**Hand-over after the customer visit: palletizing robot for cylinder heads**

The customer supplies handling cells to builders of engine machining lines. They want a four-axis palletizing robot with a camera-guided gripper that takes cylinder heads from a pallet and sets them on a line. They expect 300 a year.

**The work**
- Payload is 40 kg, gripper included. Reach is 2,091 mm from the robot's upright axis to the tool's axis.
- The heads weigh 12 kg and are 480 mm long. Each end has two 14 mm holes, 28 mm apart and 22 mm below the top face.
- Heads always stay level and only need turning about the vertical. In an emergency stop a head pulls with up to 400 N.
- A head must not drop if air or current fails, and the robot must know that it has one.
- The robot slews at 183°/s through at least 280°, and turns the head at 374°/s.
- Repeatability is ±0.1 mm.

**The place**
- The fixed part must stay inside a 900 mm circle on a concrete floor, with nothing to trip over.
- Total mass is at most 850 kg, for their fork truck.
- The hall has coolant mist and drips, and runs two shifts.
- Slewing and arm movements need mechanical end stops that hold at full speed and load.

**What it connects to**
- Their cabinet has four servo drives on a 600 V link, 24 V, and RS-485 for positions. Air is 6 bar.
- They want all connections on one panel at the back.
- Some cells will carry other tools, so the flange must follow ISO 9409-1-100-6-M8.

**Cost**
The aim is a works cost below €35,000 with the gripper and without the cabinet. They compare us with robots that have more axes, and won't pay for axes they don't use.

Processes and suppliers are open.

The designer's answer:

**What 40 kg at 2,091 mm asks**

The tool only has to move in three directions and turn about the vertical. That is four powered axes, which matches the four drives in the cabinet. A gantry over the same circle would span more than 4 m and break the 900 mm footprint, so this is an arm on a column.

Reach is 180 mm from column axis to shoulder, two links of 850 mm, and 240 mm from wrist pivot to tool axis. The link arm stops 15° above level: 180 + 850 cos 15° + 850 + 240 = 2,091 mm.

**Keeping the elbow motor off the elbow**

A motor and reducer at the elbow weigh about 50 kg. They would load the shoulder with 50 × 9.81 × 0.82 = 400 Nm. The shoulder needs about 1,320 Nm of its rated 1,568 Nm, so there is no room for that. The rod it would save takes off far less.

The elbow drive therefore sits at the shoulder. It turns a 300 mm crank, and a rod parallel to the link arm pulls the forearm's tail. Such a parallelogram must not fold flat. The forearm stays between 15° and 145° from the link arm's line, which keeps crank and link arm at least 23° apart. The rod's lever is then 300 × sin 23° = 117 mm, and peak torque gives 3,920 / 0.117 = 33 kN. Its full-complement roller bearings carry 98 kN static.

**Keeping the head level without a fifth motor**

A tilt motor at the wrist needs a fifth drive and puts its weight where it costs most. Two more rods and a lever on the elbow shaft hold the wrist level instead. With 40 kg of load and about 30 kg of wrist, the moment is 70 × 9.81 × 0.24 = 165 Nm. At the worst angle the upper rod takes 165 / (0.16 × sin 23°) = 2.6 kN, which small ball bearings carry, at about 20 kN static.

**Torque at each axis**

| Axis | Needed | Rated / peak |
|---|---|---|
| Column | acceleration only | 1,500 / 4,500 Nm |
| Link arm | 1,320 Nm | 1,568 / 3,920 Nm |
| Crank | 650 Nm | 1,450 / 3,920 Nm |
| Flange | acceleration only | 167 / 412 Nm |

One size of motor, 3.8 kW, serves the first three axes, which helps the price and the spares shelf. The wrist has a 1 kW motor. All have brakes.

One arc minute of play at the column moves the tool 0.6 mm, so every axis has a cycloidal reducer with its own main bearings. The link arm's reducer is sized by its bearing, not its torque. The rods pull beside it and tilt it with 5.0 kNm in work and 11.6 kNm at peak. It bears 7.0 and 14.1 kNm.

**Castings for 300 robots**

At 300 a year, sand casting gives hollow shapes without die-casting tools. Base and crank are ductile iron. Column, link arm, forearm, rods and wrist are A356 in temper T6, to save mass. Castings have 2° of draft and 3 mm of stock on milled faces, and seats that must line up are bored in one set-up where possible.

A carbon forearm would be lighter, but needs bonded metal ends. Both shoulder drives carry the cast one within their rated torque, so the cost aim decides against carbon. The forearm is one casting with 7 mm walls.

The arm's shafts and pins are turned from 42CrMo4. At the crank's peak torque the elbow shaft's root sees an estimated 184 MPa, without the notch of its fillet; its fatigue life has still to be worked out. Brackets are laser cut and bent.

**Standing on a small circle**

The pedestal is a rolled 10 mm shell, 690 mm across, welded between two rings. Outside flanges would widen it and trip people, so eight M20 anchors stand inside the shell on a 560 mm circle. They are set through holes in the upper ring and retightened through two hand holes. Their hold in the concrete at a full stop isn't calculated yet. The upper ring, 790 mm across, is the widest fixed part.

**Stopping at full speed**

The slewing arm carries nearly 3 kJ at full reach, by estimate. A lug on the column meets one of two elastomer buffers on a steel post keyed into the base. Each takes 3 kJ once and is then renewed. The link arm and elbow buffers take 940 J, against 865 J and 880 J with the arm's own weight included.

The drive rod is bowed and waisted so that it still clears the crank's neck and the upper rod's eye when those buffers are spent.

**Holding a head without air**

Flat jaws would need 400 / (2 × 0.15) = 1,330 N each at a friction of 0.15, and coolant lowers that friction. Two steel cones on each jaw enter the head's own holes and carry it by form. Their tips are 6.5 mm across, so they find a 14 mm hole up to 3.7 mm off centre, and the camera only has to bring them that near.

A pair of 40 mm cylinders gives 2 × 1,257 mm² × 0.6 MPa = 1,500 N to each jaw. A toggle link ends 1 mm past its dead centre, so the jaw stays shut without air or current. Springs behind the cones take up differences in length and press with about 900 N a jaw when new. Sensors report each jaw locked or open, and whether a head is there.

**Cables, hose and drips**

An outside cable loop would snag over 310° of slewing. The column's reducer is hollow, and the harness rises through a 70 mm tube in its middle. A 1.2 m loop takes the twist: 155° / 1.2 m = 130° a metre. From there it runs in conduit to the link arm, through the arm's hollow, and in conduit again along the forearm. At the wrist a rotary feed-through passes air, 24 V and Ethernet to the gripper.

All four resolvers end at one board in the base, so a single RS-485 cable leaves it. The board and the motor socket's terminals sit in gasketed boxes with cable glands. On top of the base, the earth cable would be the one connection off the rear panel. Its stud is therefore screwed into the casting behind the panel and comes out through a 20 mm hole, which needs no lead from panel to base. A kerb under the column's skirt keeps drips out of the reducer's well.

**Putting it together and looking after it**

- The column gets its reducer and is lowered into the base. The screws go in from below.
- Crank, link arm, forearm, wrist, lever and rods follow. The elbow's setting ring and the wrist's spacer are ground to measured lengths.
- The gripper is built aside and screwed on.
- The harness is laid plugs first into open clamps, which are then shut from the wrist down.
- The robot is lifted by two eye bolts onto two dowels on the pedestal.

With the arm propped, each main motor comes out with the gear on its shaft after two plugs and four flange screws. Each axis is zeroed with a gauge that finds a notch.

**Check against the brief**

| Target | Verdict |
|---|---|
| 40 kg with gripper | At the limit: about 28 kg of gripper and 12 kg of head leave no reserve; to be weighed |
| Reach 2,091 mm | Met |
| Head level, turned about the vertical | Met, by the rods |
| Slewing 280° | Met: 310° |
| 183°/s and 374°/s | Not shown: the motors must reach 3,190 and 3,550 rpm, but their rated power and torque give only 2,020 and 2,390. Their speed curves at 600 V must prove it, or faster motors are needed |
| ±0.1 mm | To be tested |
| Head held without air or current | Met by the toggle; the 400 N stop is to be tested |
| Head detected | Met: its top is 82 mm from a sensor set to 100 mm |
| 900 mm circle | Met: 790 mm, without the cabinet's plugs. The motor plug and its cable have at most 80 mm behind the socket, and must be chosen to fit |
| 850 kg | Met: about 723 kg |
| End stops | Missed: with the link arm far forward, the crank's upper end has none, and the other buffers are too small with the drives still pushing. Slewing has almost no energy reserve, and the arm's buffers have less than a tenth; larger buffers are to be tested |
| Mist and drips, two shifts | Missed at the gripper: the camera's RJ45 plug and the valve's spring terminals need sealed housings. The rest is to be tested, and the life of reducers, bearings and cables calculated |
| Cabinet, air, one rear panel | Met, with the earth stud on the panel too. The cabinet must also supply Ethernet with power for the camera, and an IO-Link port for the gripper's valve and sensors; the customer has yet to confirm both |
| Flange | Met: screws, dowel, centring bore and the standard's 125 mm rim; one of 140 mm, which would keep the gauge's tab out of the reducer's way, would not enter a tool made to fit over it |
| €35,000 | Not costed: quotes must be in before release; served by one main motor size, no fifth axis and a cast forearm |

Weak spots still open:
- The controller alone keeps the gripper off the column in the innermost pose. A buffer on the column or an earlier elbow stop must do that.
- Some thick places in column and wrist castings are fed through thinner metal, so they need chills or feeders there, and the first ones must be sectioned or X-rayed.

**What the stops still need**

The model that follows has neither these changes nor the stop for the innermost pose yet. All three hold up its release.
- With the link arm far forward, only the controller limits the crank's upper end, and the upper rod would touch the elbow's spacer 3° further on. The column needs a buffer there too. Its stroke takes more than those 3°, so the forearm loses some of its swing back toward the column.
- The other buffers must be larger, sized for the energy with the drives still pushing. Slewing can give up some of its 310° for that. Link arm and elbow can't give up forward travel, as the reach needs all of it.

design.py (build123d, millimetres) builds the pieces and their assembly, and ends with product, the parts list, where each made piece names the folder of its shop programs. Its other words: bodies: what moves as one, the first standing still; joins: how the copies of a body hold; joints: a tree, each at 0 in the pose drawn; stops: copies that meet at the end of a range; loops: pins that close a linkage; couples: gears, screws, belts and cables; springs: their two ends; order: each copy with the way it comes from, and how far; show: about six seconds of the product at work; stands: false if it is held, hung or bolted down; mounted: what a wall, door or bench holds; yearly: how many are made in a year; spec: the ratings, loads, sizes and flows of such a product; drives: what moves each axis; tools: tool points with their payload; unit: two parts of one bought reducer or screw; harnesses: wires and cables with their ends, holds and runs, cut to length. Part 1 of 5:

FILE: design.py
"""Four-axis palletizer, 40 kg at 2091 mm, with a camera-guided gripper for cylinder heads."""

import math
from functools import cache
from typing import NamedTuple

from build123d import *


# ---- Axes and links, in the frame of the base: the arm points to -y, and angles in its plane count from +y toward +z.
STAND = Rot(0, 0, -90)  # that frame on the floor
SHOULDER_OUT, SHOULDER_UP = 180, 900
LINK, FOREARM, WRIST_OUT = 850, 850, 240
LINK_ANGLE, FOREARM_ANGLE, GRIPPER_ANGLE = 94, 30, 70
CRANK, CRANK_ANGLE = 300, 42  # driving parallelogram
LEVEL_ARM, LEVEL_ANGLE = 205, 38  # lower levelling parallelogram
UPPER_ARM, UPPER_ANGLE = 160, 135  # upper levelling parallelogram
A1_RANGE, A2_RANGE, A3_RANGE, ELBOW_RANGE, OVERRUN = 155, (-34, 71), (-48, 82), (-101, 29), 1  # from the pose as drawn; the buffers are met OVERRUN beyond

# ---- Workshop sizes
DRAFT, STOCK, LEAD_IN, SLOT_PLAY = 2, 3, 0.5, 1
PITCH = {3: 0.5, 4: 0.7, 5: 0.8, 6: 1, 8: 1.25, 10: 1.5, 12: 1.75, 16: 2}
TAP_DRILL = {3: 2.5, 4: 3.3, 5: 4.2, 6: 5, 8: 6.8, 10: 8.5, 12: 10.2, 16: 14}
CLEAR = {3: 3.4, 4: 4.5, 5: 5.5, 6: 6.6, 8: 9, 10: 11, 12: 13.5, 16: 17.5, 20: 22}
CAP_HEAD = {3: (5.5, 2.5), 4: (7, 3), 5: (8.5, 4), 6: (10, 5), 8: (13, 6), 10: (16, 8), 12: (18, 10), 16: (24, 14)}
SUNK_HEAD, DRILL_POINT, RUN_OUT = 2.24, 140, 3  # ISO 10642 head in diameters; degrees; pitches drilled past a thread

# ---- Pedestal and base
PEDESTAL_D, PEDESTAL_WALL, PEDESTAL_TOP, RING_T = 690, 10, 335, 25
TOP_RING_D = 790
RING_BORE, ANCHOR_CIRCLE, RING_FACED = 480, 560, 23
BASE_D, BASE_TOP, FOOT_D, FOOT_TOP = 550, 528, 610, 357
FOOT_CIRCLE, FOOT_LUG, FOOT_SPREAD = 640, 26, 8
BOX_OUT, BOX_W, BOX_TOP = 335, 250, 516
BASE_WALL, WELL_D, DECK_UNDER, DECK_TOP = 14, 390, 430, 460
WINDOW, WINDOW_UP, PANEL, PANEL_T = (176, 102), 436, (210, 136), 4
GASKET_T, KERB_D, KERB_TOP = 2, 416, 533  # the kerb, under the column's skirt, keeps what runs over the base out of the well

# ---- Column
SKIRT_D, COLUMN_UNDER, COLUMN_FLOOR, COLUMN_WALL = 490, 535, 632, 22
SADDLE = (-40, 140, 945)  # between the cheeks: from x, to x, lowest z
A2_FACE, A3_FACE, CHEEK_BOSS_R = -190, 250, 154
A2_BOSS_R, A2_FLOOR, A2_FLOOR_T = 169, -131, 18
A1_MOTOR_ANGLE, A1_MOTOR_FACE, GEAR_ROOM_TOP = 110, 648, 608
MODULE, PINION_TEETH, WHEEL_TEETH, BACKLASH = 2.5, 30, 90, 0.15
BELL_FLANGE_T, BELL_LENGTH, BELL_SQUARE = 20, 105, 196

# ---- End stops: solid elastomer buffers in compression, each as diameter, height, stud and its length
STOP_ANGLE, STOP_R, BUFFER_ANGLE = 20, 278, 10.5
A1_BUFFER = (56, 60, 10, 10)  # takes 3 kJ at 175 kN and half its height, and is then renewed
FLANK_OFF = 28  # each flank of the column's lug stands this far from the radius through its buffer
# With 40 kg at full speed A2 brings 685 J and A3 780 J; their weight adds 180 and 100 J at most over the 9 degrees of a buffer's stroke.
ARM_BUFFER = (70, 60, 12, 14)  # takes 940 J at 88 kN and half its height, and is then renewed
# An axis is zeroed where the feeler pin of its gauge cartridge sinks deepest in a notch of the other link
GAUGE_REACH, GAUGE_THREAD, NOTCH_DEPTH = 16, 8, 1.5

# ---- Faces of the arm, along x
LINK_FACE, LINK_PARTING, LINK_WALL, HEAD_FACE, HOOD_AT = -260, -330, 10, -425, 365
A2_MOTOR_FACE, A2_WEB, CLAMP_RING_T = -311, 21, 6
FOREARM_FAR, FOREARM_NEAR, FOREARM_WALL, EYE_FAR, EYE_NEAR = -225, 80, 7, -60, 46
PIN_FACE = 86  # crank, forearm tail and wrist lug
LEVER_IN, LEVER_HUB, LEVER_OUT, LEVER_PAD = 138, 190, 226, 198
FORK_FAR, FORK_NEAR, FORK_GAP = -100, 118, 4

# ---- Bearings and seals: bore, outside, width
ROD_BEARING = (30, 62, 23.8)  # 3206-2RS
DRIVE_BEARING = (35, 62, 36)  # NNF 5007, 98 kN static against the drive rod's 33 kN at most
ELBOW_BEARING = (65, 100, 23)  # 32013 X
ROOT_BEARING = (85, 130, 29)  # 32017 X, at the elbow shaft's root
LEVER_BEARING = (50, 90, 30.2)  # 3210-2RS
GEAR_BEARING = (80, 100, 10)  # 61816
ELBOW_SEAL, ROOT_SEAL, TUBE_SEAL, LOWER_TUBE_SEAL = (80, 100, 8), (100, 120, 8), (80, 100, 10), (85, 100, 9)  # DIN 3760
SEAL_LEAD, SEAL_CONE, SEAL_STOP = {80: 4.5, 100: 5.5}, 5, 2  # what DIN 3760 takes off a land's diameter to open the lip, that cone's length, and the shoulder behind a seal
BEARING_PRESS = 0.035  # the middle of P7, off the seats of outer rings; the sealed bearings have C3 clearance for it
EYE_R, EYE_GAP, EYE_LIP, CAP_T = 46, 4, 4, 6

# ---- Wrist, from the wrist pivot's height
CUP_R, CUP_WALL, CUP_UNDER = 122, 12, -168
A4_MOTOR_FACE, A4_OUTPUT = -79, -172
FLANGE_D, FLANGE_T, UNION_D, UNION_H, ADAPTER_D, ADAPTER_H = 125, 22, 150, 45, 200, 35
ISO_CIRCLE, ISO_PILOT = 100, 63  # ISO 9409-1-100-6-M8


class Motor(NamedTuple):
    """A servo motor with an IEC 60072 flange; lengths run back from that flange."""

    square: float
    body: float
    rear_square: float
    length: float
    pilot: float
    circle: float
    screw: int
    flange: float
    shaft: float
    shaft_length: float
    key: float


class Reducer(NamedTuple):
    """A two-stage cycloidal reducer; depths run back from its output face, and waist is the radius inside its main bearings."""

    flange_d: float
    front_d: float
    back_d: float
    output_d: float
    bore: float
    flange_from: float
    flange_to: float
    length: float
    case_circle: float
    case_screw: int
    output_circle: float
    output_screw: int
    output_count: int
    waist: float
    case_count: int = 12


class Pivot(NamedTuple):
    """The end of a rod: its bearing, the eye's width, the pin's depth in its boss, the spacer's foot, and the pin's screw with the level of its head."""

    bearing: tuple
    width: float
    depth: float
    foot: float
    screw: int
    screw_length: float
    screw_at: float


class Clamp(NamedTuple):
    """A pair of clamp halves to DIN 3015-1, on two M6 screws."""

    bore: float
    pitch: float
    length: float
    height: float


class Gland(NamedTuple):
    """A cable gland to EN 62444; bore: its seal, closed on the cable."""

    thread: int
    across: float
    bore: float


LEVEL_PIVOT, DRIVE_PIVOT = Pivot(ROD_BEARING, 38, 14, 39, 12, 60, 26), Pivot(DRIVE_BEARING, 42, 16, 52, 16, 70, 30)
CONDUIT_SIZE, TRUNK_SIZE, BRANCH_SIZE = Clamp(48, 66, 86, 66), Clamp(30, 40, 59, 42), Clamp(19, 33, 50, 36)  # groups 6, 4 and 3; the trunk is 31 across with its braids
WINDOW_SIZE, LOOP_SIZE = Clamp(15, 26, 42, 33), Clamp(13, 26, 42, 33)  # group 2
WIRE_GLAND, SMALL_GLAND, DATA_GLAND, POWER_GLAND, GLAND_PITCH = Gland(10, 13, 3.4), Gland(10, 13, 4.5), Gland(12, 14, 5.7), Gland(16, 18, 10), 1.5
MAIN_MOTOR = Motor(190, 200, 130, 265, 180, 215, 12, 16, 32, 58, 10)
WRIST_MOTOR = Motor(126, 125, 120, 200, 110, 130, 8, 12, 19, 40, 6)
RV200C = Reducer(368, 310, 310, 260, 112, 50, 80, 102, 340, 12, 220, 12, 12, 120)
RV320E = Reducer(325, 284, 270, 245, 47, 45, 75, 125, 304, 12, 150, 12, 12, 108, 16)
RV160E = Reducer(280, 240, 220, 204, 47, 45, 75, 104, 260, 12, 150, 12, 12, 85)
RV20E = Reducer(145, 122, 122, 105, 30, 24, 44, 65, 134, 6, 46, 8, 6, 42)
PILOT_DEPTH = 5  # the seats of the bought units' h7 pilots are H7
O_RING_LEAD = (1.5, 60)  # width and included angle of the cone that leads a reducer's O-ring in
MOTOR_CORD, MOTOR_GROOVE = 2, (1.6, 2.7)  # O-ring round a motor's pilot, and its groove's depth and width
GEAR_WEB = 15  # from a motor shaft's end to the head of its input gear's draw bolt


# ---- Places
def polar(r, angle, about=(0, 0)):
    return (about[0] + r * math.cos(math.radians(angle)), about[1] + r * math.sin(math.radians(angle)))


def swing(point, angle, about=(0, 0)):
    return polar(point[1], angle + 90, polar(point[0], angle, about))


def ring(d, count, first=0, about=(0, 0)):
    return [polar(d / 2, first + 360 * k / count, about) for k in range(count)]


def grid(w, h, about=(0, 0)):
    return [(about[0] + u, about[1] + v) for u in sorted({-w / 2, w / 2}) for v in sorted({-h / 2, h / 2})]


WAYS = {"+X": (1, 0, 0), "-X": (-1, 0, 0), "+Y": (0, 1, 0), "-Y": (0, -1, 0), "+Z": (0, 0, 1), "-Z": (0, 0, -1)}
CENTRE = [(0, 0)]


def plane(way, level, at=(0, 0)):
    """The face that looks that way at that level; at gives the other two coordinates in the order x, y, z."""
    origin = list(at)
    origin.insert("XYZ".index(way[1]), level)
    return Plane(tuple(origin), x_dir=(0, 1, 0) if way[1] == "X" else (1, 0, 0), z_dir=WAYS[way])


def spots(way, level, points=CENTRE, frame=Location()):
    return [frame * plane(way, level, p).location for p in points]


def arm_frame(pivot, angle=0):
    """X along a link, Z along its pivot."""
    return STAND * Plane((0, *pivot), x_dir=(0, *polar(1, angle)), z_dir=(1, 0, 0)).location


SHOULDER = (-SHOULDER_OUT, SHOULDER_UP)
ELBOW = polar(LINK, LINK_ANGLE, SHOULDER)
WRIST = polar(-FOREARM, FOREARM_ANGLE, ELBOW)
CRANK_PIN, TAIL_PIN = polar(CRANK, CRANK_ANGLE, SHOULDER), polar(CRANK, CRANK_ANGLE, ELBOW)
COLUMN_PIN, LEVER_REAR_PIN = polar(LEVEL_ARM, LEVEL_ANGLE, SHOULDER), polar(LEVEL_ARM, LEVEL_ANGLE, ELBOW)
WRIST_PIN, LEVER_FRONT_PIN = polar(UPPER_ARM, UPPER_ANGLE, WRIST), polar(UPPER_ARM, UPPER_ANGLE, ELBOW)
A1_MOTOR_AT = polar(MODULE * (PINION_TEETH + WHEEL_TEETH) / 2, A1_MOTOR_ANGLE)


# ---- Machined features
class Cut(NamedTuple):
    """One feature, repeated at points of a face. size: a diameter, or width, height and corner radius. cored: the hole that is there before.
    lead: width and included angle of a seat's lead-in. turn: the angle at which the whole feature stands about the piece's Z. pitch: of a thread."""

    kind: str
    name: str
    way: str
    level: float
    points: list
    size: object
    depth: float
    cored: float = 0
    fit: str = "H7"
    lead: tuple = (LEAD_IN, 90)
    turn: float = 0
    pitch: float = 0

    @property
    def places(self):
        return spots(self.way, self.level, self.points, Rot(0, 0, self.turn))


def faced(name, way, level, points, size, stock=STOCK + 1, cored=0):
    return Cut("face", name, way, level, points, size, stock, cored)


def seat(name, way, level, points, d, depth, cored=0, lead=(LEAD_IN, 90)):
    return Cut("seat", name, way, level, points, d, depth, cored, lead=lead)


def bearing_seat(name, way, level, points, d, depth, cored=0):
    return Cut("seat", name, way, level, points, d - BEARING_PRESS, depth, cored, "P7")


def pocket(name, way, level, points, size, depth, cored=0):
    return Cut("pocket", name, way, level, points, size, depth, cored)


def drilled(name, way, level, points, d, depth):
    return Cut("drill", name, way, level, points, d, depth)


def reamed(name, way, level, points, d, depth):
    return Cut("ream", name, way, level, points, d, depth)


def slotted(name, way, level, points, d, depth, along):
    """A dowel bears on its two flanks, and is free along it."""
    length = d + 2 * SLOT_PLAY
    return pocket(name, way, level, points, (*{"X": (length, d), "Y": (d, length)}[along], (d - SLOT_PLAY) / 2), depth)


def tapped(name, way, level, points, d, depth, pitch=0):
    return Cut("tap", name, way, level, points, d, depth, pitch=pitch or PITCH[d])


def counterbored(name, way, level, points, d, depth):
    return Cut("counterbore", name, way, level, points, d, depth)


def countersunk(name, way, level, points, screw):
    return Cut("countersink", name, way, level, points, SUNK_HEAD * screw, SUNK_HEAD * screw / 2)


def chamfered(name, way, level, points, d):
    return Cut("countersink", name, way, level, points, d + 2, d / 2 + 1)


def notch(way, level, at, along):
    """The right-angled groove that a gauge's feeler finds; it reaches along to both sides of at."""
    return Cut("notch", "zeroing notch", way, level, [at], along, NOTCH_DEPTH)


def swung(angle, *cuts):
    return [cut._replace(turn=angle) for cut in cuts]


def spun(profile):
    """The solid that an outline of (radius, z) sweeps about Z; a third number rounds that corner."""
    face = Face(Wire.make_polygon([(p[0], 0, p[1]) for p in profile]))
    for r, z, radius in (p for p in profile if len(p) == 3):
        face = face.fillet_2d(radius, [face.vertices().sort_by_distance((r, 0, z))[0]])
    return Solid.revolve(face, 360, Axis.Z)


def outline(points):
    """A flat face through (x, y); a third number rounds that corner."""
    face = Face(Wire.make_polygon([p[:2] for p in points]))
    for x, y, radius in (p for p in points if len(p) == 3 and p[2]):
        face = face.fillet_2d(radius, [face.vertices().sort_by_distance((x, y, 0))[0]])
    return face


def oblong(w, h, r=0, about=(0, 0)):
    return outline([(about[0] + u * w / 2, about[1] + v * h / 2, r) for u, v in ((-1, -1), (1, -1), (1, 1), (-1, 1))])


def prism(face, z0, z1, on=Plane.XY):
    return Solid.extrude(on * face.moved(Pos(0, 0, z0)), on.z_dir * (z1 - z0))


def sleeve(bore, d, z0, z1):
    return [(bore / 2, z0), (d / 2, z0), (d / 2, z1), (bore / 2, z1)]


def drill_tip(d):
    return d / 2 / math.tan(math.radians(DRILL_POINT / 2))


def pilot_hole(cut):
    """Diameter and full depth of the drill that makes or precedes a hole."""
    if cut.kind == "tap":
        return TAP_DRILL[cut.size] if cut.pitch == PITCH[cut.size] else cut.size - cut.pitch, cut.depth + RUN_OUT * cut.pitch
    if cut.kind == "ream":
        return round(cut.size - 0.2, 1), cut.depth + 1
    return cut.size, cut.depth


def cutter(cut):
    """What one copy of a feature takes away, with its face at z = 0."""
    low, high = (0, cut.depth) if cut.kind == "face" else (-cut.depth, 0)
    if cut.kind == "notch":
        half = plane(cut.way, 0).to_local_coords(plane(cut.way, 0, cut.size).origin)
        flank = Face(Wire.make_polygon([(half.length, 0, low), (half.length, low, 0), (half.length, 0, 0)]))
        tip = Solid.revolve(flank, 180, Axis((half.length, 0, 0), (0, 0, 1)))
        groove = prism(outline([(0, low), (-low, 0), (low, 0)]), -half.length, half.length, Plane.YZ)
        return groove.fuse(tip, tip.rotate(Axis.Z, 180)).rotate(Axis.Z, math.degrees(math.atan2(half.Y, half.X)))
    if isinstance(cut.size, tuple):
        return prism(oblong(*cut.size), low, high)
    r = cut.size / 2
    if cut.kind in ("face", "pocket", "counterbore"):
        return spun(sleeve(0, cut.size, low, high))
    if cut.kind == "seat":
        wide, angle = cut.lead
        return spun([(0, low), (r, low), (r, -wide / math.tan(math.radians(angle / 2))), (r + wide, 0), (0, 0)])
    if cut.kind == "countersink":
        return spun([(0, low), (r, 0), (0, 0)])
    d, depth = pilot_hole(cut)
    step = [(d / 2, low), (r, low)] if cut.kind != "drill" else []
    return spun([(0, -depth - drill_tip(d)), (d / 2, -depth), *step, (r, 0), (0, 0)])


def machine(cuts):
    """Takes the features out of the part that is being built."""
    tools = [cutter(cut).moved(place) for cut in cuts for place in cut.places]
    if tools:
        add(tools, mode=Mode.SUBTRACT)


def threads_of(cuts):
    ends = [(c, plane(c.way, c.level, p)) for c in cuts if c.kind == "tap" for p in c.points]
    return [{"male": False, "d": c.size, "pitch": c.pitch, "from": list(p.origin), "to": list(p.origin - p.z_dir * c.depth)} for c, p in ends]


def motor_seat(m, way, level, points, depth, cored=0):
    """The groove for a motor's O-ring, and the seat for its pilot."""
    deep, wide = MOTOR_GROOVE
    return [pocket("motor O-ring", way, level, points, m.pilot + 2 * wide, deep, cored), seat("motor pilot", way, level - deep * sum(WAYS[way]), points, m.pilot, depth - deep, cored)]


def pin_seat(p, way, level, at, across=100, stock=STOCK + 1):
    """Face, pilot and thread for a rod's pin."""
    floor, thread_length = level - p.depth * sum(WAYS[way]), p.screw_length - p.screw_at - p.depth + 6
    return [faced("pin boss", way, level, [at], across, stock), seat("pin pilot", way, level, [at], p.bearing[0], p.depth), tapped("pin screw", way, floor, [at], p.screw, thread_length)]


def buffer_stud(way, level, at, depth=0, buffer=ARM_BUFFER):
    return tapped("buffer", way, level, [at], buffer[2], depth or buffer[3] + 3)


# ---- Cast shapes
def section(x, y0, y1, z0, z1, r0, r1, sweep, mid):
    """The outline across X: widest at mid, with draft above and below, corners r0 at y0 and r1 at y1; sweep sets the corner at y1, z1 back."""
    up, down = (math.tan(math.radians(DRAFT)) * h for h in (z1 - mid, mid - z0))
    face = outline([(y0, mid), (y0 + down, z0, r0), (y1 - down, z0, r1), (y1, mid), (y1 - up - sweep, z1, r1), (y0 + up, z1, r0)])
    return Plane.YZ.offset(x) * face.outer_wire()


def even(rows, count):
    """Rows at even steps, on curves that pass through the given ones and never overshoot them."""
    steps = [math.hypot(b[0] - a[0], max(abs(v - u) for u, v in zip(a[1:5], b[1:5]))) for a, b in zip(rows, rows[1:])]
    rates = [[(v - u) / h for u, v in zip(a, b)] for a, b, h in zip(rows, rows[1:], steps)]
    slopes = [rates[0], *([2 * p * q / (p + q) if p * q > 0 else 0 for p, q in zip(a, b)] for a, b in zip(rates, rates[1:])), rates[-1]]
    out = []
    for i in range(count):
        s, k = i * sum(steps) / (count - 1), 0
        while k < len(steps) - 1 and s > steps[k]:
            s, k = s - steps[k], k + 1
        t, h = s / steps[k], steps[k]
        out.append([(1 + 2 * t) * (1 - t) ** 2 * a + t * (1 - t) ** 2 * h * p + t * t * (3 - 2 * t) * b + t * t * (t - 1) * h * q for a, b, p, q in zip(rows[k], rows[k + 1], slopes[k], slopes[k + 1])])
    return out


def body(rows, mid, wall=0, on=Plane.XY, count=18):
    """A smooth solid along X through rows (x, y0, y1, z0, z1, r0, r1, sweep), the last two optional; with wall, the room inside it."""
    rows = [(*r, r[5], 0) if len(r) == 6 else r for r in rows]
    rows = [(x, y0 + wall, y1 - wall, z0 + wall, z1 - wall, max(r0 - wall, 4), max(r1 - wall, 4), sweep) for x, y0, y1, z0, z1, r0, r1, sweep in rows]
    return Solid.make_loft([on * section(*r, mid) for r in even(rows, count)])


def boss(at, r, z0, z1, mid, edge=4):
    """A round boss along Z that is widest at mid, with draft and rounded edges."""
    low, high = (r - math.tan(math.radians(DRAFT)) * h for h in (mid - z0, z1 - mid))
    side = [(low, z0, edge)] * (mid > z0) + [(r, mid)] + [(high, z1, edge)] * (mid < z1)
    return spun([(0, z0), *side, (0, z1)]).moved(Pos(*at))


def hull(circles):
    """The face inside a band laid anticlockwise round circles (x, y, r)."""
    lines = []
    for (x0, y0, r0), (x1, y1, r1) in zip(circles, circles[1:] + circles[:1]):
        out = math.degrees(math.atan2(y1 - y0, x1 - x0) - math.acos((r0 - r1) / math.hypot(x1 - x0, y1 - y0)))
        lines.append((out, polar(r0, out, (x0, y0)), polar(r1, out, (x1, y1))))
    edges = []
    for (x, y, r), before, after in zip(circles, lines[-1:] + lines, lines):
        middle = polar(r, before[0] + (after[0] - before[0]) % 360 / 2, (x, y))
        edges += [Edge.make_three_point_arc(before[2], middle, after[1]), Edge.make_line(after[1], after[2])]
    return Face(Wire(edges))


def pad(face, root, top, edge=4, on=Plane.XY):
    """A face drawn from root to top with draft, its far edge rounded."""
    way = Vector(0, 0, math.copysign(1, top - root))
    face = (face if face.normal_at().dot(way) > 0 else -face).moved(Pos(0, 0, root))
    solid = Solid.extrude(face, way * abs(top - root))
    solid = solid.draft([f for f in solid.faces() if abs(f.normal_at().Z) < 0.5], Plane((0, 0, root), z_dir=way), DRAFT)
    if edge:
        solid = solid.fillet(edge, solid.faces().sort_by(Axis((0, 0, 0), way))[-1].edges())
    return on * solid


def slab(face, z0, z1, mid, edge=4, on=Plane.XY):
    """Two pads back to back on the parting."""
    return pad(face, mid, z0, edge, on).fuse(pad(face, mid, z1, edge, on))


def casting(shape, cores=()):
    """Starts the part that is being built from a cast shape, less its cores."""
    add(shape)
    for core in cores:
        add(core, mode=Mode.SUBTRACT)


# ======== Base
FOOT_BOLTS = [polar(FOOT_CIRCLE / 2, half + lug + side * FOOT_SPREAD) for half in (0, 180) for lug in (-FOOT_LUG, FOOT_LUG) for side in (-1, 1)]
FOOT_DOWELS, FOOT_DOWEL_IN = ring(FOOT_CIRCLE, 2, FOOT_LUG), 16
PANEL_SCREWS = grid(PANEL[0] - 20, PANEL[1] - 20, (0, WINDOW_UP))
A1_OUTPUT = DECK_TOP - PILOT_DEPTH
A1_OUTPUT_SCREWS = ring(RV200C.output_circle, RV200C.output_count, 15)
TUBE_SCREWS = ring(104, 4, 45)
HANGER_AT = (140, 0)
HANGER_SCREWS = grid(24, 0, HANGER_AT)
GREASE_CIRCLE = 158  # of the ways through A1's carrier
A1_DRAIN, TIE_AT, *EARTH_SCREWS = (polar(GREASE_CIRCLE / 2, angle) for angle in (135, 180, 105, -105))  # under the deck
EARTH_AT = (74, WINDOW_UP + 30)  # in the corner that the rear window leaves solid
REAR_WINDOW = [*[(u * WINDOW[0] / 2, v * WINDOW[1] / 2, 12) for u, v in ((1, 1), (-1, 1), (-1, -1))], (54, -WINDOW[1] / 2, 12), (54, -12, 8), (WINDOW[0] / 2, -12, 12)]  # as on the panel, where y runs down
STOP_FLOOR, STOP_IN, STOP_W = 500, 222, 110  # the pocket that keys the stop block
STOP_SCREWS, STOP_BOSS = grid(0, 74, (262, 0)), [polar(245, STOP_ANGLE + turn) for turn in (-9, 0, 9)]
SWITCH_AT, SWITCH_GLAND, SWITCH_SEAT = (-90, -300), (-48, -310), BOX_TOP - 2
SWITCH_SCREWS = grid(30, 0, SWITCH_AT)
A1_GAUGE, A1_NOTCH_FACE = (-235, 0), COLUMN_UNDER + GAUGE_THREAD - GAUGE_REACH
DRAINS = drilled("drains of the well", "+Z", DECK_TOP - 6, [polar(172, angle) for angle in (35, 140, 165, 195, 220, 325)], 7, 22)  # at the sides, clear of the cables
SWITCH_SEAT_CUTS = [
    faced("switch seat", "+Z", SWITCH_SEAT, [(-78, -304)], (90, 44, 10)),
    tapped("switch gland", "+Z", SWITCH_SEAT, [SWITCH_GLAND], 10, 17),
    tapped("switch bracket screws", "+Z", SWITCH_SEAT, SWITCH_SCREWS, 6, 16),
]
BASE_CUTS = [
    faced("foot", "-Z", PEDESTAL_TOP, CENTRE, 730, cored=490),
    faced("deck underside", "-Z", DECK_UNDER, CENTRE, 260, cored=60),
    tapped("cable tube screws", "-Z", DECK_UNDER, TUBE_SCREWS, 6, 14),
    faced("hanger seat", "-Z", DECK_UNDER, [HANGER_AT], 76, 7),
    tapped("hanger screws", "-Z", DECK_UNDER, HANGER_SCREWS, 6, 14),
    tapped("earth screws and tie mount", "-Z", DECK_UNDER, [*EARTH_SCREWS, TIE_AT], 6, 14),
    tapped("grease drain", "-Z", DECK_UNDER, [A1_DRAIN], 10, 28),
    drilled("foot bolts", "-Z", PEDESTAL_TOP, FOOT_BOLTS, CLEAR[16], 26),
    reamed("dowels", "-Z", PEDESTAL_TOP, FOOT_DOWELS, 12, 26),
    chamfered("dowels", "-Z", PEDESTAL_TOP, FOOT_DOWELS, 12),
    faced("kerb", "+Z", KERB_TOP, CENTRE, KERB_D + 4, cored=WELL_D),
    faced("deck", "+Z", DECK_TOP, CENTRE, 300, cored=60),
    seat("reducer pilot", "+Z", DECK_TOP, CENTRE, RV200C.output_d, PILOT_DEPTH, 60),
    seat("cable tube pilot", "+Z", A1_OUTPUT, CENTRE, LOWER_TUBE_SEAL[0], 26, 60),
    drilled("reducer screws", "+Z", A1_OUTPUT, A1_OUTPUT_SCREWS, CLEAR[12], 26),
    faced("bolt seats", "+Z", FOOT_TOP, FOOT_BOLTS, 32),
    *swung(STOP_ANGLE, pocket("stop pocket", "+Z", KERB_TOP + 4, [(STOP_IN + 45, 0)], (90, STOP_W + 0.05, 10), KERB_TOP + 4 - STOP_FLOOR), tapped("stop screws", "+Z", STOP_FLOOR, STOP_SCREWS, 16, 32)),
    *SWITCH_SEAT_CUTS,
    tapped("earth stud", "+Y", BOX_OUT, [EARTH_AT], 8, 13),
    faced("notch face", "+Z", A1_NOTCH_FACE, [A1_GAUGE], 24),
    notch("+Z", A1_NOTCH_FACE, A1_GAUGE, (6, 0)),
    *[faced("panel seat", way, level, [(0, WINDOW_UP)], (PANEL[0] + 50, PANEL[1] + 8, 10), 10) for way, level in (("+Y", BOX_OUT), ("-Y", -BOX_OUT))],
    *[tapped("panel screws", way, level, PANEL_SCREWS, 6, 12) for way, level in (("+Y", BOX_OUT), ("-Y", -BOX_OUT))],
]


@cache
def base_shape():
    under = PEDESTAL_TOP - STOCK
    with BuildPart() as shape:
        add(boss((0, 0), BASE_D / 2 + 6, under, BASE_TOP, under, 10))
        add(pad(oblong(BOX_W + 8, 2 * BOX_OUT + 18, 20), under, BOX_TOP, 6))
        add(spun([(0, under), (FOOT_D / 2, under), (FOOT_D / 2 - 1, FOOT_TOP, 6), (BASE_D / 2 + 8, FOOT_TOP + 2, 12), (BASE_D / 2, FOOT_TOP + 30), (0, FOOT_TOP + 30)]))
        for a, b in zip(FOOT_BOLTS[::2], FOOT_BOLTS[1::2]):
            add(pad(hull([(*a, 28), (*b, 28), ((a[0] + b[0]) * 0.3, (a[1] + b[1]) * 0.3, 110)]), under, FOOT_TOP + STOCK, 5))
        add(pad(hull([(*at, 46) for at in STOP_BOSS]), under + 10, BASE_TOP - 2))
        add(boss((0, 0), KERB_D / 2, BASE_TOP - 2, KERB_TOP + STOCK, BASE_TOP - 2, 2))
        well = [(0, DECK_TOP + STOCK), (145, DECK_TOP + STOCK), (150, DECK_TOP - 6), (WELL_D / 2 - 3, DECK_TOP - 6, 8), (WELL_D / 2, KERB_TOP + 5), (0, KERB_TOP + 5)]
        add(spun(well), mode=Mode.SUBTRACT)
    return shape.part


@cache
def base_cores():
    """The room under the deck, with the two panel windows."""
    under, inner, well = PEDESTAL_TOP - STOCK, BASE_D / 2 + 6 - BASE_WALL, WELL_D / 2 + BASE_WALL
    roof, deck = BASE_TOP - BASE_WALL, DECK_UNDER - STOCK
    with BuildPart() as core:
        add(spun([(0, under - 40), (inner - 2, under - 40), (inner, under), (inner - 6, roof, 8), (well, roof, 8), (well - 3, deck + 8, 12), (128, deck + 8), (124, deck), (35, deck), (33, DECK_TOP + 40), (0, DECK_TOP + 40)]))
        add([pad(hull([(*at, 50) for at in STOP_BOSS]), BASE_TOP, 452, 8), boss(HANGER_AT, 35, deck - 3, DECK_TOP, DECK_TOP, 2)], mode=Mode.SUBTRACT)
        for side in (-1, 1):
            add(slab(oblong(BOX_W - 30, 105, 14, (0, side * (BOX_OUT - 68))), under - 40, BOX_TOP - BASE_WALL, under, 6))
            add(prism(outline(REAR_WINDOW) if side > 0 else oblong(*WINDOW, 12), -30, 20, plane("+Y" if side > 0 else "-Y", side * BOX_OUT, (0, WINDOW_UP))))
            add(pad(oblong(WINDOW[0] + 20, 50, 8, (0, side * (BOX_OUT + 23))), under, WINDOW_UP + WINDOW[1] / 2 + 4, 0) - base_shape())
    return [core.part]


def make_base():
    with BuildPart() as base:
        casting(base_shape(), base_cores())
        machine([DRAINS, *BASE_CUTS])
    return base.part


# ======== Column
UPRIGHT = Plane((0, 0, 0), x_dir=(0, 0, 1), z_dir=(1, 0, 0))
# z, rear, front (along -y), far cheek, near cheek, rear corners, front corners, set-back of the near cheek
COLUMN_ROWS = [
    (612, -39, 236, -234, 236, 35, 220, 0),
    (660, -35, 258, -212, 241, 35, 195, 0),
    (770, -31, 326, -152, 244, 32, 72, 0),
    (860, -30, 339, -142, 244, 30, 42, 0),
    (945, -29, 337, -141, 244, 30, 38, 6),
    (1000, -27, 322, -140, 243, 30, 36, 55),
    (1050, -14, 298, -139, 242, 30, 34, 110),
    (1100, 36, 262, -137, 238, 28, 30, 82),
    (1126, 84, 222, -132, 230, 24, 24, 42),
    (1135, 122, 188, -124, 220, 15, 15, 20),
]
A1_CASE_SCREWS = ring(RV200C.case_circle, 12, A1_MOTOR_ANGLE + 15)
A1_MOTOR_SCREWS = ring(MAIN_MOTOR.circle, 4, 45, A1_MOTOR_AT)
A2_CASE_SCREWS, A3_CASE_SCREWS = (ring(r.case_circle, r.case_count, 0, SHOULDER) for r in (RV320E, RV160E))
# The lug that meets A1's buffers stands opposite the stop
LUG_R, LUG_TOP = 304, 612
LUG_FLANKS = [(STOP_ANGLE + side * (A1_RANGE + OVERRUN + BUFFER_ANGLE), side) for side in (1, -1)]
# A2's buffers stand upright on two brackets of the far cheek: their seats from the shoulder, rear and front.
A2_SEATS, A2_BUFFER_X, A2_NOTCH_FACE = [(175, 92), (-205, -10)], -218, -253
A2_STOPS = [(SHOULDER[0] + y, SHOULDER[1] + z) for y, z in A2_SEATS]
A2_GAUGE_R, A2_GAUGE_ANGLE = 182, 6
A2_NOTCH = polar(A2_GAUGE_R, A2_GAUGE_ANGLE, SHOULDER)
# The crank's buffer stands on a round seat on the rear wall, which rises beside the cables' way.
CRANK_STOP, CRANK_SEAT, CRANK_SEAT_R, CRANK_SEAT_T = (97, 18), 740, 37, 22
A1_PAD, A1_PLUGS = 192, [(66, 116), (104, 82)]
A2_PLUGS, A2_PLUG_SEAT = [(A2_FLOOR - 4, SHOULDER_UP + 40)], -336  # the filler opens into the room behind the reducer
GUIDE_AT, RISER_AT, A1_PLUG_SEAT = (150, 124), (10, -112), COLUMN_FLOOR - 1
GUIDE_SCREWS = grid(36, 0, GUIDE_AT) + grid(0, 36, RISER_AT)
CABLE_WAY, SILL_GAP = (COLUMN_FLOOR, A1_MOTOR_FACE + 40), (72, 84)  # the rear sill ends square on both sides of the cables' way
EYE_BOLTS = [(-88, -145), (182, -145)]
COLUMN_CUTS = [
    faced("underside", "-Z", COLUMN_UNDER, CENTRE, SKIRT_D + 10, cored=280),
    seat("A1 reducer pilot", "-Z", COLUMN_UNDER, CENTRE, RV200C.back_d, 24, 285, O_RING_LEAD),
    pocket("cable way", "-Z", GEAR_ROOM_TOP, CENTRE, TUBE_SEAL[0] + 2, 26),
    seat("tube seal", "-Z", GEAR_ROOM_TOP, CENTRE, TUBE_SEAL[1], TUBE_SEAL[2] + 1, TUBE_SEAL[0]),
    tapped("A1 reducer screws", "-Z", COLUMN_UNDER, A1_CASE_SCREWS, 12, 28),
    tapped("A1 gauge", "-Z", COLUMN_UNDER, [A1_GAUGE], 8, GAUGE_THREAD + 3),
    *[cut for angle, side in LUG_FLANKS for cut in swung(angle, faced("flank of the lug", "-Z", LUG_TOP + 2, [(286, side * (FLANK_OFF - 32))], (80, 64, 10), LUG_TOP + 4 - COLUMN_UNDER))],
    faced("A1 motor seat", "+Z", A1_MOTOR_FACE, [A1_MOTOR_AT], (A1_PAD + 1, A1_PAD + 1, 5.5)),
    *motor_seat(MAIN_MOTOR, "+Z", A1_MOTOR_FACE, [A1_MOTOR_AT], 7),
    pocket("pinion room", "+Z", A1_MOTOR_FACE - 7, [A1_MOTOR_AT], 88, 67, 20),
    tapped("A1 motor screws", "+Z", A1_MOTOR_FACE, A1_MOTOR_SCREWS, 12, 24),
    faced("plug seat", "+Z", A1_PLUG_SEAT, A1_PLUGS, 26),
    tapped("grease plug", "+Z", A1_PLUG_SEAT, A1_PLUGS, 10, 27),
    faced("A2 flange", "-X", A2_FACE, [SHOULDER], RV320E.flange_d + 8, cored=250),
    seat("A2 reducer pilot", "-X", A2_FACE, [SHOULDER], RV320E.back_d, RV320E.length - RV320E.flange_to + 1, 250, O_RING_LEAD),
    tapped("A2 reducer screws", "-X", A2_FACE, A2_CASE_SCREWS, 12, 28),
    faced("A2 buffer seats", "-X", A2_BUFFER_X + 37, [(y + math.copysign(8, y - SHOULDER[0]), z + 15) for y, z in A2_STOPS], (104, 30, 10), 75),
    faced("notch face", "-X", A2_NOTCH_FACE, [A2_NOTCH], 24),
    notch("-X", A2_NOTCH_FACE, A2_NOTCH, polar(6, A2_GAUGE_ANGLE)),
    faced("niche of the A1 gauge", "-X", A1_GAUGE[0] + 13, [(0, COLUMN_UNDER + GAUGE_THREAD + 55)], (26, 110, 4), 24),
    faced("A3 flange", "+X", A3_FACE, [SHOULDER], 2 * CHEEK_BOSS_R + 4, cored=220),
    seat("A3 reducer pilot", "+X", A3_FACE, [SHOULDER], RV160E.front_d, 36, 226),
    tapped("A3 reducer screws", "+X", A3_FACE, A3_CASE_SCREWS, 12, 30),
    *pin_seat(LEVEL_PIVOT, "+X", A3_FACE, COLUMN_PIN),
    faced("plug seat", "-Y", A2_PLUG_SEAT, A2_PLUGS, 24, 16),
    tapped("grease plug", "-Y", A2_PLUG_SEAT, A2_PLUGS, 10, 14),
    drilled("grease way", "-Y", A2_PLUG_SEAT, A2_PLUGS, 6, 36),
]
COLUMN_TOP_HOLES = [
    tapped("bracket screws", "+Z", COLUMN_FLOOR, GUIDE_SCREWS, 6, 13),
    tapped("eye bolts for lifting the robot", "+Z", COLUMN_ROWS[-1][0], EYE_BOLTS, 16, 32),
    *[buffer_stud("+Z", z, (A2_BUFFER_X, y), 30) for y, z in A2_STOPS],
    buffer_stud("+Z", CRANK_SEAT, CRANK_STOP),
]


def crank_seat():
    return boss(CRANK_STOP, CRANK_SEAT_R, CRANK_SEAT - CRANK_SEAT_T, CRANK_SEAT, CRANK_SEAT, 8)


@cache
def column_shape():
    under, r = COLUMN_UNDER - STOCK, SKIRT_D / 2
    lug = pad(oblong(104, LUG_TOP - COLUMN_UNDER, 7, (-100, (LUG_TOP + COLUMN_UNDER) / 2)), -180, -LUG_R, 0, Plane.YZ) & spun(sleeve(0, 2 * LUG_R, under, COLUMN_FLOOR))
    with BuildPart() as shape:
        add(spun([(0, under), (r, under), (r, COLUMN_FLOOR - 14, 10), (r - 16, COLUMN_FLOOR, 10), (0, COLUMN_FLOOR)]))
        add(body(COLUMN_ROWS, 0, on=UPRIGHT, count=24))
        add(prism(oblong(A1_PAD, A1_PAD, 28, A1_MOTOR_AT), COLUMN_FLOOR - 30, A1_MOTOR_FACE + STOCK))
        add(lug)
        add(crank_seat())
        add(Plane.YZ * boss(SHOULDER, A2_BOSS_R, A2_FACE - STOCK, -100, -100))
        flange = Plane.YZ * boss(SHOULDER, RV320E.flange_d / 2 + 8, A2_NOTCH_FACE - 5, A2_FACE - 1, A2_NOTCH_FACE - 5, 1)
        for y, z in A2_STOPS:
            add(pad(oblong(102, 98, 6, (y - math.copysign(12, y - SHOULDER[0]), z - 41)), -100, A2_NOTCH_FACE - 1, 0, Plane.YZ) - flange)
        add(Plane.YZ * boss(SHOULDER, CHEEK_BOSS_R + 1, 150, A3_FACE + STOCK, 150))
        add(Plane.YZ * boss(COLUMN_PIN, EYE_R + 2, 150, A3_FACE + STOCK, 150))
        add(Plane.YZ * boss(SHOULDER, RV320E.back_d / 2 - STOCK, A2_FACE - 10, A2_FLOOR, A2_FACE - 10, 6), mode=Mode.SUBTRACT)
    return shape.part


@cache
def column_cores():
    """The hollow of the cheeks with the saddle between them, the gear room under the floor, and the hollows of the buffers' brackets."""
    x0, x1, low = SADDLE
    with BuildPart() as room:
        add(body([*COLUMN_ROWS[:6], (1050, -8, 292, -139, 242, 30, 34, 110), (1108, 70, 236, -135, 234, 28, 28, 58)], 0, COLUMN_WALL, UPRIGHT, 20))
        split(bisect_by=Plane.XY.offset(COLUMN_FLOOR))
        add(Plane.YZ * boss(SHOULDER, CHEEK_BOSS_R - 5, 210, 260, 260, 6), mode=Mode.SUBTRACT)
        add(Plane.YZ * boss(SHOULDER, A2_BOSS_R - 15, -200, A2_FLOOR + A2_FLOOR_T, -200, 6), mode=Mode.SUBTRACT)
        add(Plane.YZ * boss(COLUMN_PIN, 34, 196, 260, 260, 6), mode=Mode.SUBTRACT)
        add(boss(EYE_BOLTS[1], 13, 1076, 1109, 1092, 3))
        add(prism(outline([(x0, low, 30), (x1, low, 30), (x1 + 24, 1180), (x0 - 6, 1180)]), -80, 380, Plane.XZ))
        sill, step, shelf = A1_MOTOR_FACE + 12, CRANK_STOP[0] - 30, CRANK_SEAT - 8
        add(prism(outline([(x0 - 14, sill, 20), (step - 6, sill, 20), (step, shelf), (x1 + 2, shelf, 4), (x1 + 2, 1000), (x0, 1000)]), -80, 60, Plane.XZ))
        add(crank_seat(), mode=Mode.SUBTRACT)
        add([spun(sleeve(0, 88, *CABLE_WAY)), prism(oblong(*SILL_GAP), *CABLE_WAY)])
        add(Plane.YZ * boss(SHOULDER, RV160E.front_d / 2 - STOCK, 190, A3_FACE + 50, 190))
    under = COLUMN_UNDER - STOCK
    hollows = Pos(A2_STOPS[0]) * outline([(4, -69, 6), (21, -69, 6), (21, -21, 6), (-11, -21, 6)]), Pos(A2_STOPS[1]) * oblong(38, 36, 10, (0, -42))
    with BuildPart() as gears:
        add(spun([(0, under - 40), (229, under - 40), (227, GEAR_ROOM_TOP, 10), (192, GEAR_ROOM_TOP, 10), (190, under), (0, under)]))
        add(prism(oblong(100, 46, 4, (-200, 0)), under, COLUMN_FLOOR), mode=Mode.SUBTRACT)  # rib that feeds the reducer's ring
        add(prism(oblong(100, 64, 4, (-200, 0)), under, COLUMN_FLOOR).rotate(Axis.Z, STOP_ANGLE), mode=Mode.SUBTRACT)  # two ribs behind the lug
        add(prism(oblong(62, 20, 9, (-224, 0)), under - 10, 598).rotate(Axis.Z, STOP_ANGLE))
        add(boss(A1_MOTOR_AT, 62, under + 29, COLUMN_FLOOR, COLUMN_FLOOR), mode=Mode.SUBTRACT)
        add(boss((0, 0), 150, under, GEAR_ROOM_TOP, under, 10))
        add(boss(A1_MOTOR_AT, 42, 577, A1_MOTOR_FACE + 30, A1_MOTOR_FACE))
    return [room.part, gears.part, *[slab(hollow, A2_NOTCH_FACE - 40, end, A2_FACE, 1, Plane.YZ) for hollow, end in zip(hollows, (-90, -110))]]


def make_column():
    with BuildPart() as column:
        casting(column_shape(), column_cores())
        machine(COLUMN_CUTS + COLUMN_TOP_HOLES)
    return column.part


# ======== Motor bell of A3, from the reducer's flange
BELL_AT = A3_FACE + RV160E.flange_to - RV160E.flange_from
MOTOR_SCREWS = ring(MAIN_MOTOR.circle, 4, 45)
CASE_SCREWS = ring(RV160E.case_circle, 12)
OUTPUT_SCREWS = ring(RV160E.output_circle, RV160E.output_count, 15)
GUARD_SCREWS = [(-55, 88), (-33, 88)]
CASE_WASHER = (13, 24, 3)  # EN 14399-6
# A3's grease goes in at the middle of the crank, passes the gearing, and leaves at the bottom of the bell
BELL_VENT, BELL_DRAIN, BELL_DRAIN_SEAT = (10, 80), (-33, 38), -112
BELL_SIDES = (("+X", BELL_SQUARE / 2), ("-X", -BELL_SQUARE / 2))
BELL_CUTS = [
    faced("flange", "-Z", 0, CENTRE, RV160E.flange_d + 8, cored=200),
    seat("reducer pilot", "-Z", 0, CENTRE, RV160E.back_d, 30, 205, O_RING_LEAD),
    drilled("flange screws", "-Z", 0, CASE_SCREWS, CLEAR[12], BELL_FLANGE_T + STOCK),
    faced("motor seat", "+Z", BELL_LENGTH, CENTRE, 270, cored=130),
    *motor_seat(MAIN_MOTOR, "+Z", BELL_LENGTH, CENTRE, 7, 135),
    tapped("motor screws", "+Z", BELL_LENGTH, MOTOR_SCREWS, 12, 24),
    counterbored("screw seats", "+Z", BELL_FLANGE_T + STOCK, CASE_SCREWS, CASE_WASHER[1] + 1, STOCK),
    *[faced("guard seat", way, level, [(0, 92)], (220, 48, 10), 6) for way, level in BELL_SIDES],
    *[tapped("guard screws", way, level, GUARD_SCREWS, 8, 16) for way, level in BELL_SIDES],
    tapped("vent plug", *BELL_SIDES[1], [BELL_VENT], 10, 28),
    faced("drain seat", "-Y", BELL_DRAIN_SEAT, [BELL_DRAIN], 18, 8),
    tapped("grease drain", "-Y", BELL_DRAIN_SEAT, [BELL_DRAIN], 10, 16),
]


@cache
def motor_bell_shape():
    with BuildPart() as shape:
        add(boss((0, 0), RV160E.flange_d / 2 + 3, -STOCK, BELL_FLANGE_T + 2, -STOCK, 2))
        add(boss((0, 0), 119, 10, 64, 10, 12))
        add(pad(oblong(BELL_SQUARE + 10, BELL_SQUARE + 10, 30), 10, BELL_LENGTH + STOCK, 3))
        add([boss(at, 16.5, BELL_FLANGE_T + 2, BELL_LENGTH + 5, BELL_LENGTH + 5, 1) for at in CASE_SCREWS], mode=Mode.SUBTRACT)
    return shape.part


def motor_bell_cores():
    return [spun([(0, -35), (106, -35), (107, -STOCK), (105, 46, 8), (76, 52, 8), (72, BELL_LENGTH + 30), (0, BELL_LENGTH + 30)])]


def make_motor_bell():
    with BuildPart() as bell:
        casting(motor_bell_shape(), motor_bell_cores())
        machine(BELL_CUTS)
    return bell.part


# ======== Crank
A3_OUTPUT = A3_FACE - RV160E.flange_from
CRANK_BACK, CRANK_PARTING = 50, 62
CRANK_NECK_R, CRANK_FLANGE, CRANK_WEB = 80, 174, A3_OUTPUT - 29  # the drive rod passes the neck
# The heel lies flat on the crank's buffer at the lower end of A3.
CRANK_HEEL = [(*swing((CRANK_STOP[1] - SHOULDER[0] + u, CRANK_SEAT + ARM_BUFFER[1] - SHOULDER_UP + v), OVERRUN - A3_RANGE[0] - CRANK_ANGLE), 6) for u, v in ((-40, -1), (40, -1), (34, 40), (-40, 46))]
CRANK_HEEL_TOP = CRANK_STOP[0] + ARM_BUFFER[0] / 2 + 1
CRANK_CUTS = [
    faced("hub", "+Z", A3_OUTPUT + PILOT_DEPTH, CENTRE, 230),
    seat("reducer pilot", "+Z", A3_OUTPUT + PILOT_DEPTH, CENTRE, RV160E.output_d, PILOT_DEPTH),
    tapped("reducer screws", "+Z", A3_OUTPUT, OUTPUT_SCREWS, 12, 19),
    tapped("grease filler", "+Z", A3_OUTPUT, CENTRE, 10, 32),
    faced("plug seat", "-Z", CRANK_WEB + STOCK, CENTRE, 30),
    *pin_seat(DRIVE_PIVOT, "+Z", PIN_FACE, (CRANK, 0)),
]


@cache
def crank_shape():
    with BuildPart() as shape:
        add(slab(hull([(0, 0, 84), (CRANK, 0, 52)]), CRANK_BACK, PIN_FACE - 4, CRANK_PARTING, 6))
        add(boss((0, 0), CRANK_NECK_R, CRANK_PARTING, CRANK_WEB + 10, CRANK_PARTING))
        add(boss((0, 0), 112, CRANK_FLANGE, A3_OUTPUT + PILOT_DEPTH + STOCK, CRANK_FLANGE + 4, 3))
        add(pad(outline(CRANK_HEEL), CRANK_PARTING, CRANK_HEEL_TOP, 3))
        add(boss((CRANK, 0), 34, CRANK_PARTING, PIN_FACE + STOCK, CRANK_PARTING, 2))
        add(boss((CRANK, 0), 18, CRANK_BACK - 4, CRANK_PARTING, CRANK_PARTING, 2))  # it passes A1's motor
    return shape.part


def crank_cores():
    return [boss((0, 0), CRANK_NECK_R - 24, CRANK_BACK - 50, CRANK_WEB, CRANK_PARTING, 8)]


def make_crank():
    with BuildPart() as crank:
        casting(crank_shape(), crank_cores())
        machine(CRANK_CUTS)
    return crank.part


# ======== Link arm: along it from A2, rear, front, outer face, inner face, corner radius
LINK_ROWS = [
    (-132, -52, 52, -372, -270, 24),
    (-90, -114, 114, -412, -268, 26),
    (0, -146, 146, -452, -266, 26),
    (100, -134, 134, -478, -265, 26),
    (230, -118, 118, -506, -264, 26),
    (400, -111, 111, -528, -264, 26),
    (600, -105, 105, -500, -264, 26),
    (770, -101, 101, -436, -265, 26),
    (850, -101, 101, -418, -266, 26),
    (908, -82, 82, -408, -268, 26),
    (942, -40, 40, -392, -272, 22),
]
A2_OUTPUT = LINK_FACE - PILOT_DEPTH
HEAD, HOOD = [(LINK, 0)], [(HOOD_AT, 0)]
SHAFT_PILOT, SHAFT_CIRCLE, COVER_CIRCLE, COVER_PILOT = 80, 135, 146, 120
GLAND_BORE, GLAND_SCREWS = 58, ring(72, 4, 45)

WINDOW_CLAMP_AT, WINDOW_PAD = (178, 72), -505  # holds A2's cables clear of the window's edges
MOTOR_WELL_R, HUB_BACK = 133, -378
WELL_RIM = Plane((-106, 0, HUB_BACK), z_dir=(0.5, 0, 1))  # the wall of the motor's well ends in a flat rim
COVER_SEAT_D, COVER_BOSS_R, COVER_BOSS_IN = 170, 96, -402  # the boss inside reaches past the cover's seat, and joins it to the outer wall
A2_RING_AT, A2_DRAIN_SEAT = A2_OUTPUT - A2_WEB, -148
A2_DRAIN, TRANSPORT_EYE = (0, A2_RING_AT - 12), (LINK + 126, 0)
# The lug between A2's buffers: each flank is the top of a buffer as the arm sees it at that end of its travel.
A2_FLANKS = [[swing((y + side * 40, z + ARM_BUFFER[1]), -LINK_ANGLE - limit - math.copysign(OVERRUN, limit)) for side in (-1, 1)] for (y, z), limit in zip(A2_SEATS, A2_RANGE)]
A2_LUG = [*A2_FLANKS[0], (274, -78), (272, -14), *A2_FLANKS[1]]
# A3's two buffers stand back to back on a lug under the head, and meet the forearm's horns.
A3_STOP_R, A3_LUG_HALF, A3_BUFFER_Z, A3_NOTCH_FACE = 190, 25, -222, A2_NOTCH_FACE
A2_LUG_TOP, A3_LUG_TOP = (level + ARM_BUFFER[0] / 2 for level in (A2_BUFFER_X, A3_BUFFER_Z))
A3_SEATS = [(way, side * A3_LUG_HALF, (LINK - A3_STOP_R, A3_BUFFER_Z)) for way, side in (("+Y", 1), ("-Y", -1))]
# Two ears carry the gauges of A2 and A3, which find their notches in the pose as drawn.
A3_GAUGE_R, A3_GAUGE_ANGLE, EAR_SEAT = 132, 60, A2_NOTCH_FACE - GAUGE_REACH
EARS = [(polar(r, angle - LINK_ANGLE, hub), polar(r - 40, angle - LINK_ANGLE, hub)) for r, angle, hub in ((A2_GAUGE_R, A2_GAUGE_ANGLE, (0, 0)), (A3_GAUGE_R, A3_GAUGE_ANGLE, *HEAD))]
ARM_GAUGES = [gauge for gauge, _ in EARS]
LINK_CUTS = [
    faced("hub", "+Z", LINK_FACE, CENTRE, 304),
    seat("reducer pilot", "+Z", LINK_FACE, CENTRE, RV320E.output_d, PILOT_DEPTH),
    pocket("input shaft way", "+Z", A2_OUTPUT, CENTRE, 60, 51),
    drilled("reducer screws", "+Z", A2_OUTPUT, OUTPUT_SCREWS, CLEAR[12], 24),
    faced("head", "+Z", LINK_FACE, HEAD, 220),
    seat("elbow shaft pilot", "+Z", LINK_FACE, HEAD, SHAFT_PILOT, 13),
    tapped("elbow shaft screws", "+Z", LINK_FACE, ring(SHAFT_CIRCLE, 8, 0, *HEAD), 12, 26),
    faced("gland seat", "+Z", LINK_FACE, HOOD, 86),
    pocket("conduit way", "+Z", LINK_FACE, HOOD, GLAND_BORE, 22, 44),
    tapped("gland screws", "+Z", LINK_FACE, [(HOOD_AT + u, v) for u, v in GLAND_SCREWS], 5, 17),
    faced("A3 buffer seats", "+Z", A3_BUFFER_Z - 37, grid(0, 2 * A3_LUG_HALF + 30, (LINK - A3_STOP_R, 0)), (104, 30, 10), 73),
    faced("drain seat", "+Z", A2_DRAIN[1] - 12, [(A2_DRAIN_SEAT - 15, 0)], (30, 90, 10), 54),
    tapped("gauges", "+Z", EAR_SEAT + GAUGE_THREAD, ARM_GAUGES, 8, GAUGE_THREAD + 3),
    drilled("transport eye", "+Z", LINK_PARTING + 14, [TRANSPORT_EYE], 16, 29),
    faced("cover seat", "-Z", HEAD_FACE, HEAD, COVER_SEAT_D, 16, 100),
    seat("cover pilot", "-Z", HEAD_FACE, HEAD, COVER_PILOT, 6, 105),
    tapped("cover screws", "-Z", HEAD_FACE, ring(COVER_CIRCLE, 4, 45, *HEAD), 6, 14),
    faced("motor seat", "-Z", A2_MOTOR_FACE, CENTRE, 250, cored=160),
    *motor_seat(MAIN_MOTOR, "-Z", A2_MOTOR_FACE, CENTRE, A2_RING_AT - A2_MOTOR_FACE, 56),
    tapped("motor screws", "-Z", A2_MOTOR_FACE, MOTOR_SCREWS, 12, 24),
    faced("clamp seat", "-Z", WINDOW_PAD, [WINDOW_CLAMP_AT], (54, 40, 10)),
    tapped("clamp screws", "-Z", WINDOW_PAD, grid(WINDOW_SIZE.pitch, 0, WINDOW_CLAMP_AT), 6, 20),
]
LINK_SIDE_HOLES = [*[buffer_stud(*place) for place in A3_SEATS], tapped("grease drain", "-X", A2_DRAIN_SEAT, [A2_DRAIN], 10, 14), drilled("grease way", "-X", A2_DRAIN_SEAT, [A2_DRAIN], 8, 62)]


@cache
def link_arm_shape():
    with BuildPart() as hood:
        add(pad(oblong(190, 128, 12, (HOOD_AT + 26, 0)), -272, -180, 0))
        add(prism(outline([(HOOD_AT - 80, -275), (HOOD_AT + 122, -275), (HOOD_AT + 50, -190, 6)]), -80, 80, Plane.XZ), mode=Mode.INTERSECT)
        add(pad(oblong(130, 104, 14, (HOOD_AT - 17, 0)), -180, LINK_FACE + STOCK), mode=Mode.SUBTRACT)
    with BuildPart() as shape:
        add(body(LINK_ROWS, LINK_PARTING, count=30))
        split(bisect_by=WELL_RIM)
        add(boss((0, 0), 152, HUB_BACK, LINK_FACE + STOCK, LINK_PARTING, 10))
        add(boss(*HEAD, 108, -398, LINK_FACE + STOCK, LINK_PARTING, 10))
        add(boss(*HEAD, 86, HEAD_FACE - STOCK, -390, -390))
        add(hood.part)
        add(slab(hull([(LINK + 80, 0, 30), (*TRANSPORT_EYE, 18)]), LINK_PARTING - 14, LINK_PARTING + 14, LINK_PARTING))  # transport lug
        add(pad(outline([(*p, 8) for p in A2_LUG]), -272, A2_LUG_TOP))
        add(pad(oblong(80, 2 * A3_LUG_HALF + 10, 8, (LINK - A3_STOP_R, 0)), -272, A3_LUG_TOP))
        add(pad(oblong(48, 34, 8, WINDOW_CLAMP_AT), WINDOW_PAD + 20, WINDOW_PAD - STOCK, 2))
        add([pad(hull([(*gauge, 13), (*root, 24)]), EAR_SEAT, EAR_SEAT + GAUGE_THREAD, 2) for gauge, root in EARS])
    return shape.part


@cache
def link_arm_cores():
    """The hollow of the arm and the motor's well."""
    with BuildPart() as core:
        add(body([(80, -136, 136, -473, -265, 26), *LINK_ROWS[4:9], (918, -68, 68, -402, -269, 26)], LINK_PARTING, LINK_WALL))
        add(boss((0, 0), 140, A2_MOTOR_FACE - STOCK - 6, -250, -250, 3), mode=Mode.SUBTRACT)
        add(boss(*HEAD, 84, -298, -250, -250, 6), mode=Mode.SUBTRACT)
        add([pad(oblong(170, 150, 20, (185, -60)), -250, -288), pad(oblong(150, 90, 20, (LINK - 130, 0)), -250, -286)], mode=Mode.SUBTRACT)  # behind the lugs
        add(boss(*HEAD, COVER_BOSS_R, -450, COVER_BOSS_IN, -450), mode=Mode.SUBTRACT)
        add(boss(*HEAD, COVER_PILOT / 2 - 2, -480, -390, -390))
        add(boss(*HOOD, 26, -290, -215, -290))
        add(boss((0, 0), MOTOR_WELL_R, -540, A2_MOTOR_FACE - STOCK, -400, 4))
        add(boss((0, 0), MAIN_MOTOR.pilot / 2 - STOCK, -320, -290, -320))
        add(pad(oblong(110, 90, 20, (150, 0)), -380, -545, 4))
    return [core.part]


def make_link_arm():
    with BuildPart() as arm:
        casting(link_arm_shape(), link_arm_cores())
        machine(LINK_CUTS + LINK_SIDE_HOLES)
    return arm.part


# ======== Forearm: along it from the wrist, underside, top, far side, near side, corner radius
FOREARM_ROWS = [
    (0, -47, 48, -56, 42, 16),
    (120, -52, 62, -60, 43, 18),
    (300, -58, 78, -88, 52, 20),
    (530, -70, 102, -150, 68, 22),
    (710, -94, 130, -176, 75, 24),
    (850, -115, 148, -220, 76, 26),
    (930, -92, 152, -208, 76, 26),
    (1000, -36, 152, -152, 76, 26),
    (1080, 0, 146, -76, 76, 24),
    (1143, 10, 130, -40, 76, 22),
    (1188, 38, 98, -24, 70, 16),
]
FOREARM_HUB = [(FOREARM, 0)]
TAIL = polar(CRANK, CRANK_ANGLE - FOREARM_ANGLE, *FOREARM_HUB)
SEAL_RING_D, SEAL_RING_CIRCLE = 146, 124
ROOT_RING_D, ROOT_RING_CIRCLE = 168, 150
HUB_TUBE, HUB_TUBE_FROM, HUB_TUBE_TO = (86, 90), FOREARM_FAR + 34, FOREARM_NEAR - 26  # shuts the bearings' grease off from the hollow
HORN_FACE = A3_LUG_HALF + ARM_BUFFER[1]
HORN = [(-227, HORN_FACE, 8), (-227, 110, 8), (-110, 142, 30), (-10, 84, 8), (-70, 35, 8), (-125, HORN_FACE, 20)]  # from the elbow, as it meets its buffer
A3_NOTCH = polar(A3_GAUGE_R, A3_GAUGE_ANGLE - FOREARM_ANGLE, *FOREARM_HUB)
FOREARM_CLAMPS = [(200, 8, -78), (380, 8, -116)]  # along, up, seat
FOREARM_PLUG, FOREARM_GATE = (135, 5, -66), (590, 30, -178)
TAIL_BUFFER_AT, TAIL_BUFFER = (965, 156, -105), (50, 96, 24)  # a fender on the back of the arm, not an end stop
TAIL_BUFFER_SCREWS = grid(0, 60, TAIL_BUFFER_AT[::2])
# The fender's pad runs on from its seat to the parting, so that it draws; there it is cored out to the shell's wall
FENDER_SEAT, FENDER_PAD, FENDER_PAD_AT = (70, 116, 10), (60, 28, 8), (TAIL_BUFFER_AT[0], TAIL_BUFFER_AT[1] - 7.5)
FENDER_PAD_FROM, FENDER_PAD_TO = TAIL_BUFFER_AT[2] - 50, 4
FENDER_HOLLOW, FENDER_HOLLOW_AT = (FENDER_PAD[0] - 2 * FOREARM_WALL, FENDER_PAD[1], 5), (FENDER_PAD_AT[0], FENDER_PAD_AT[1] - FOREARM_WALL)
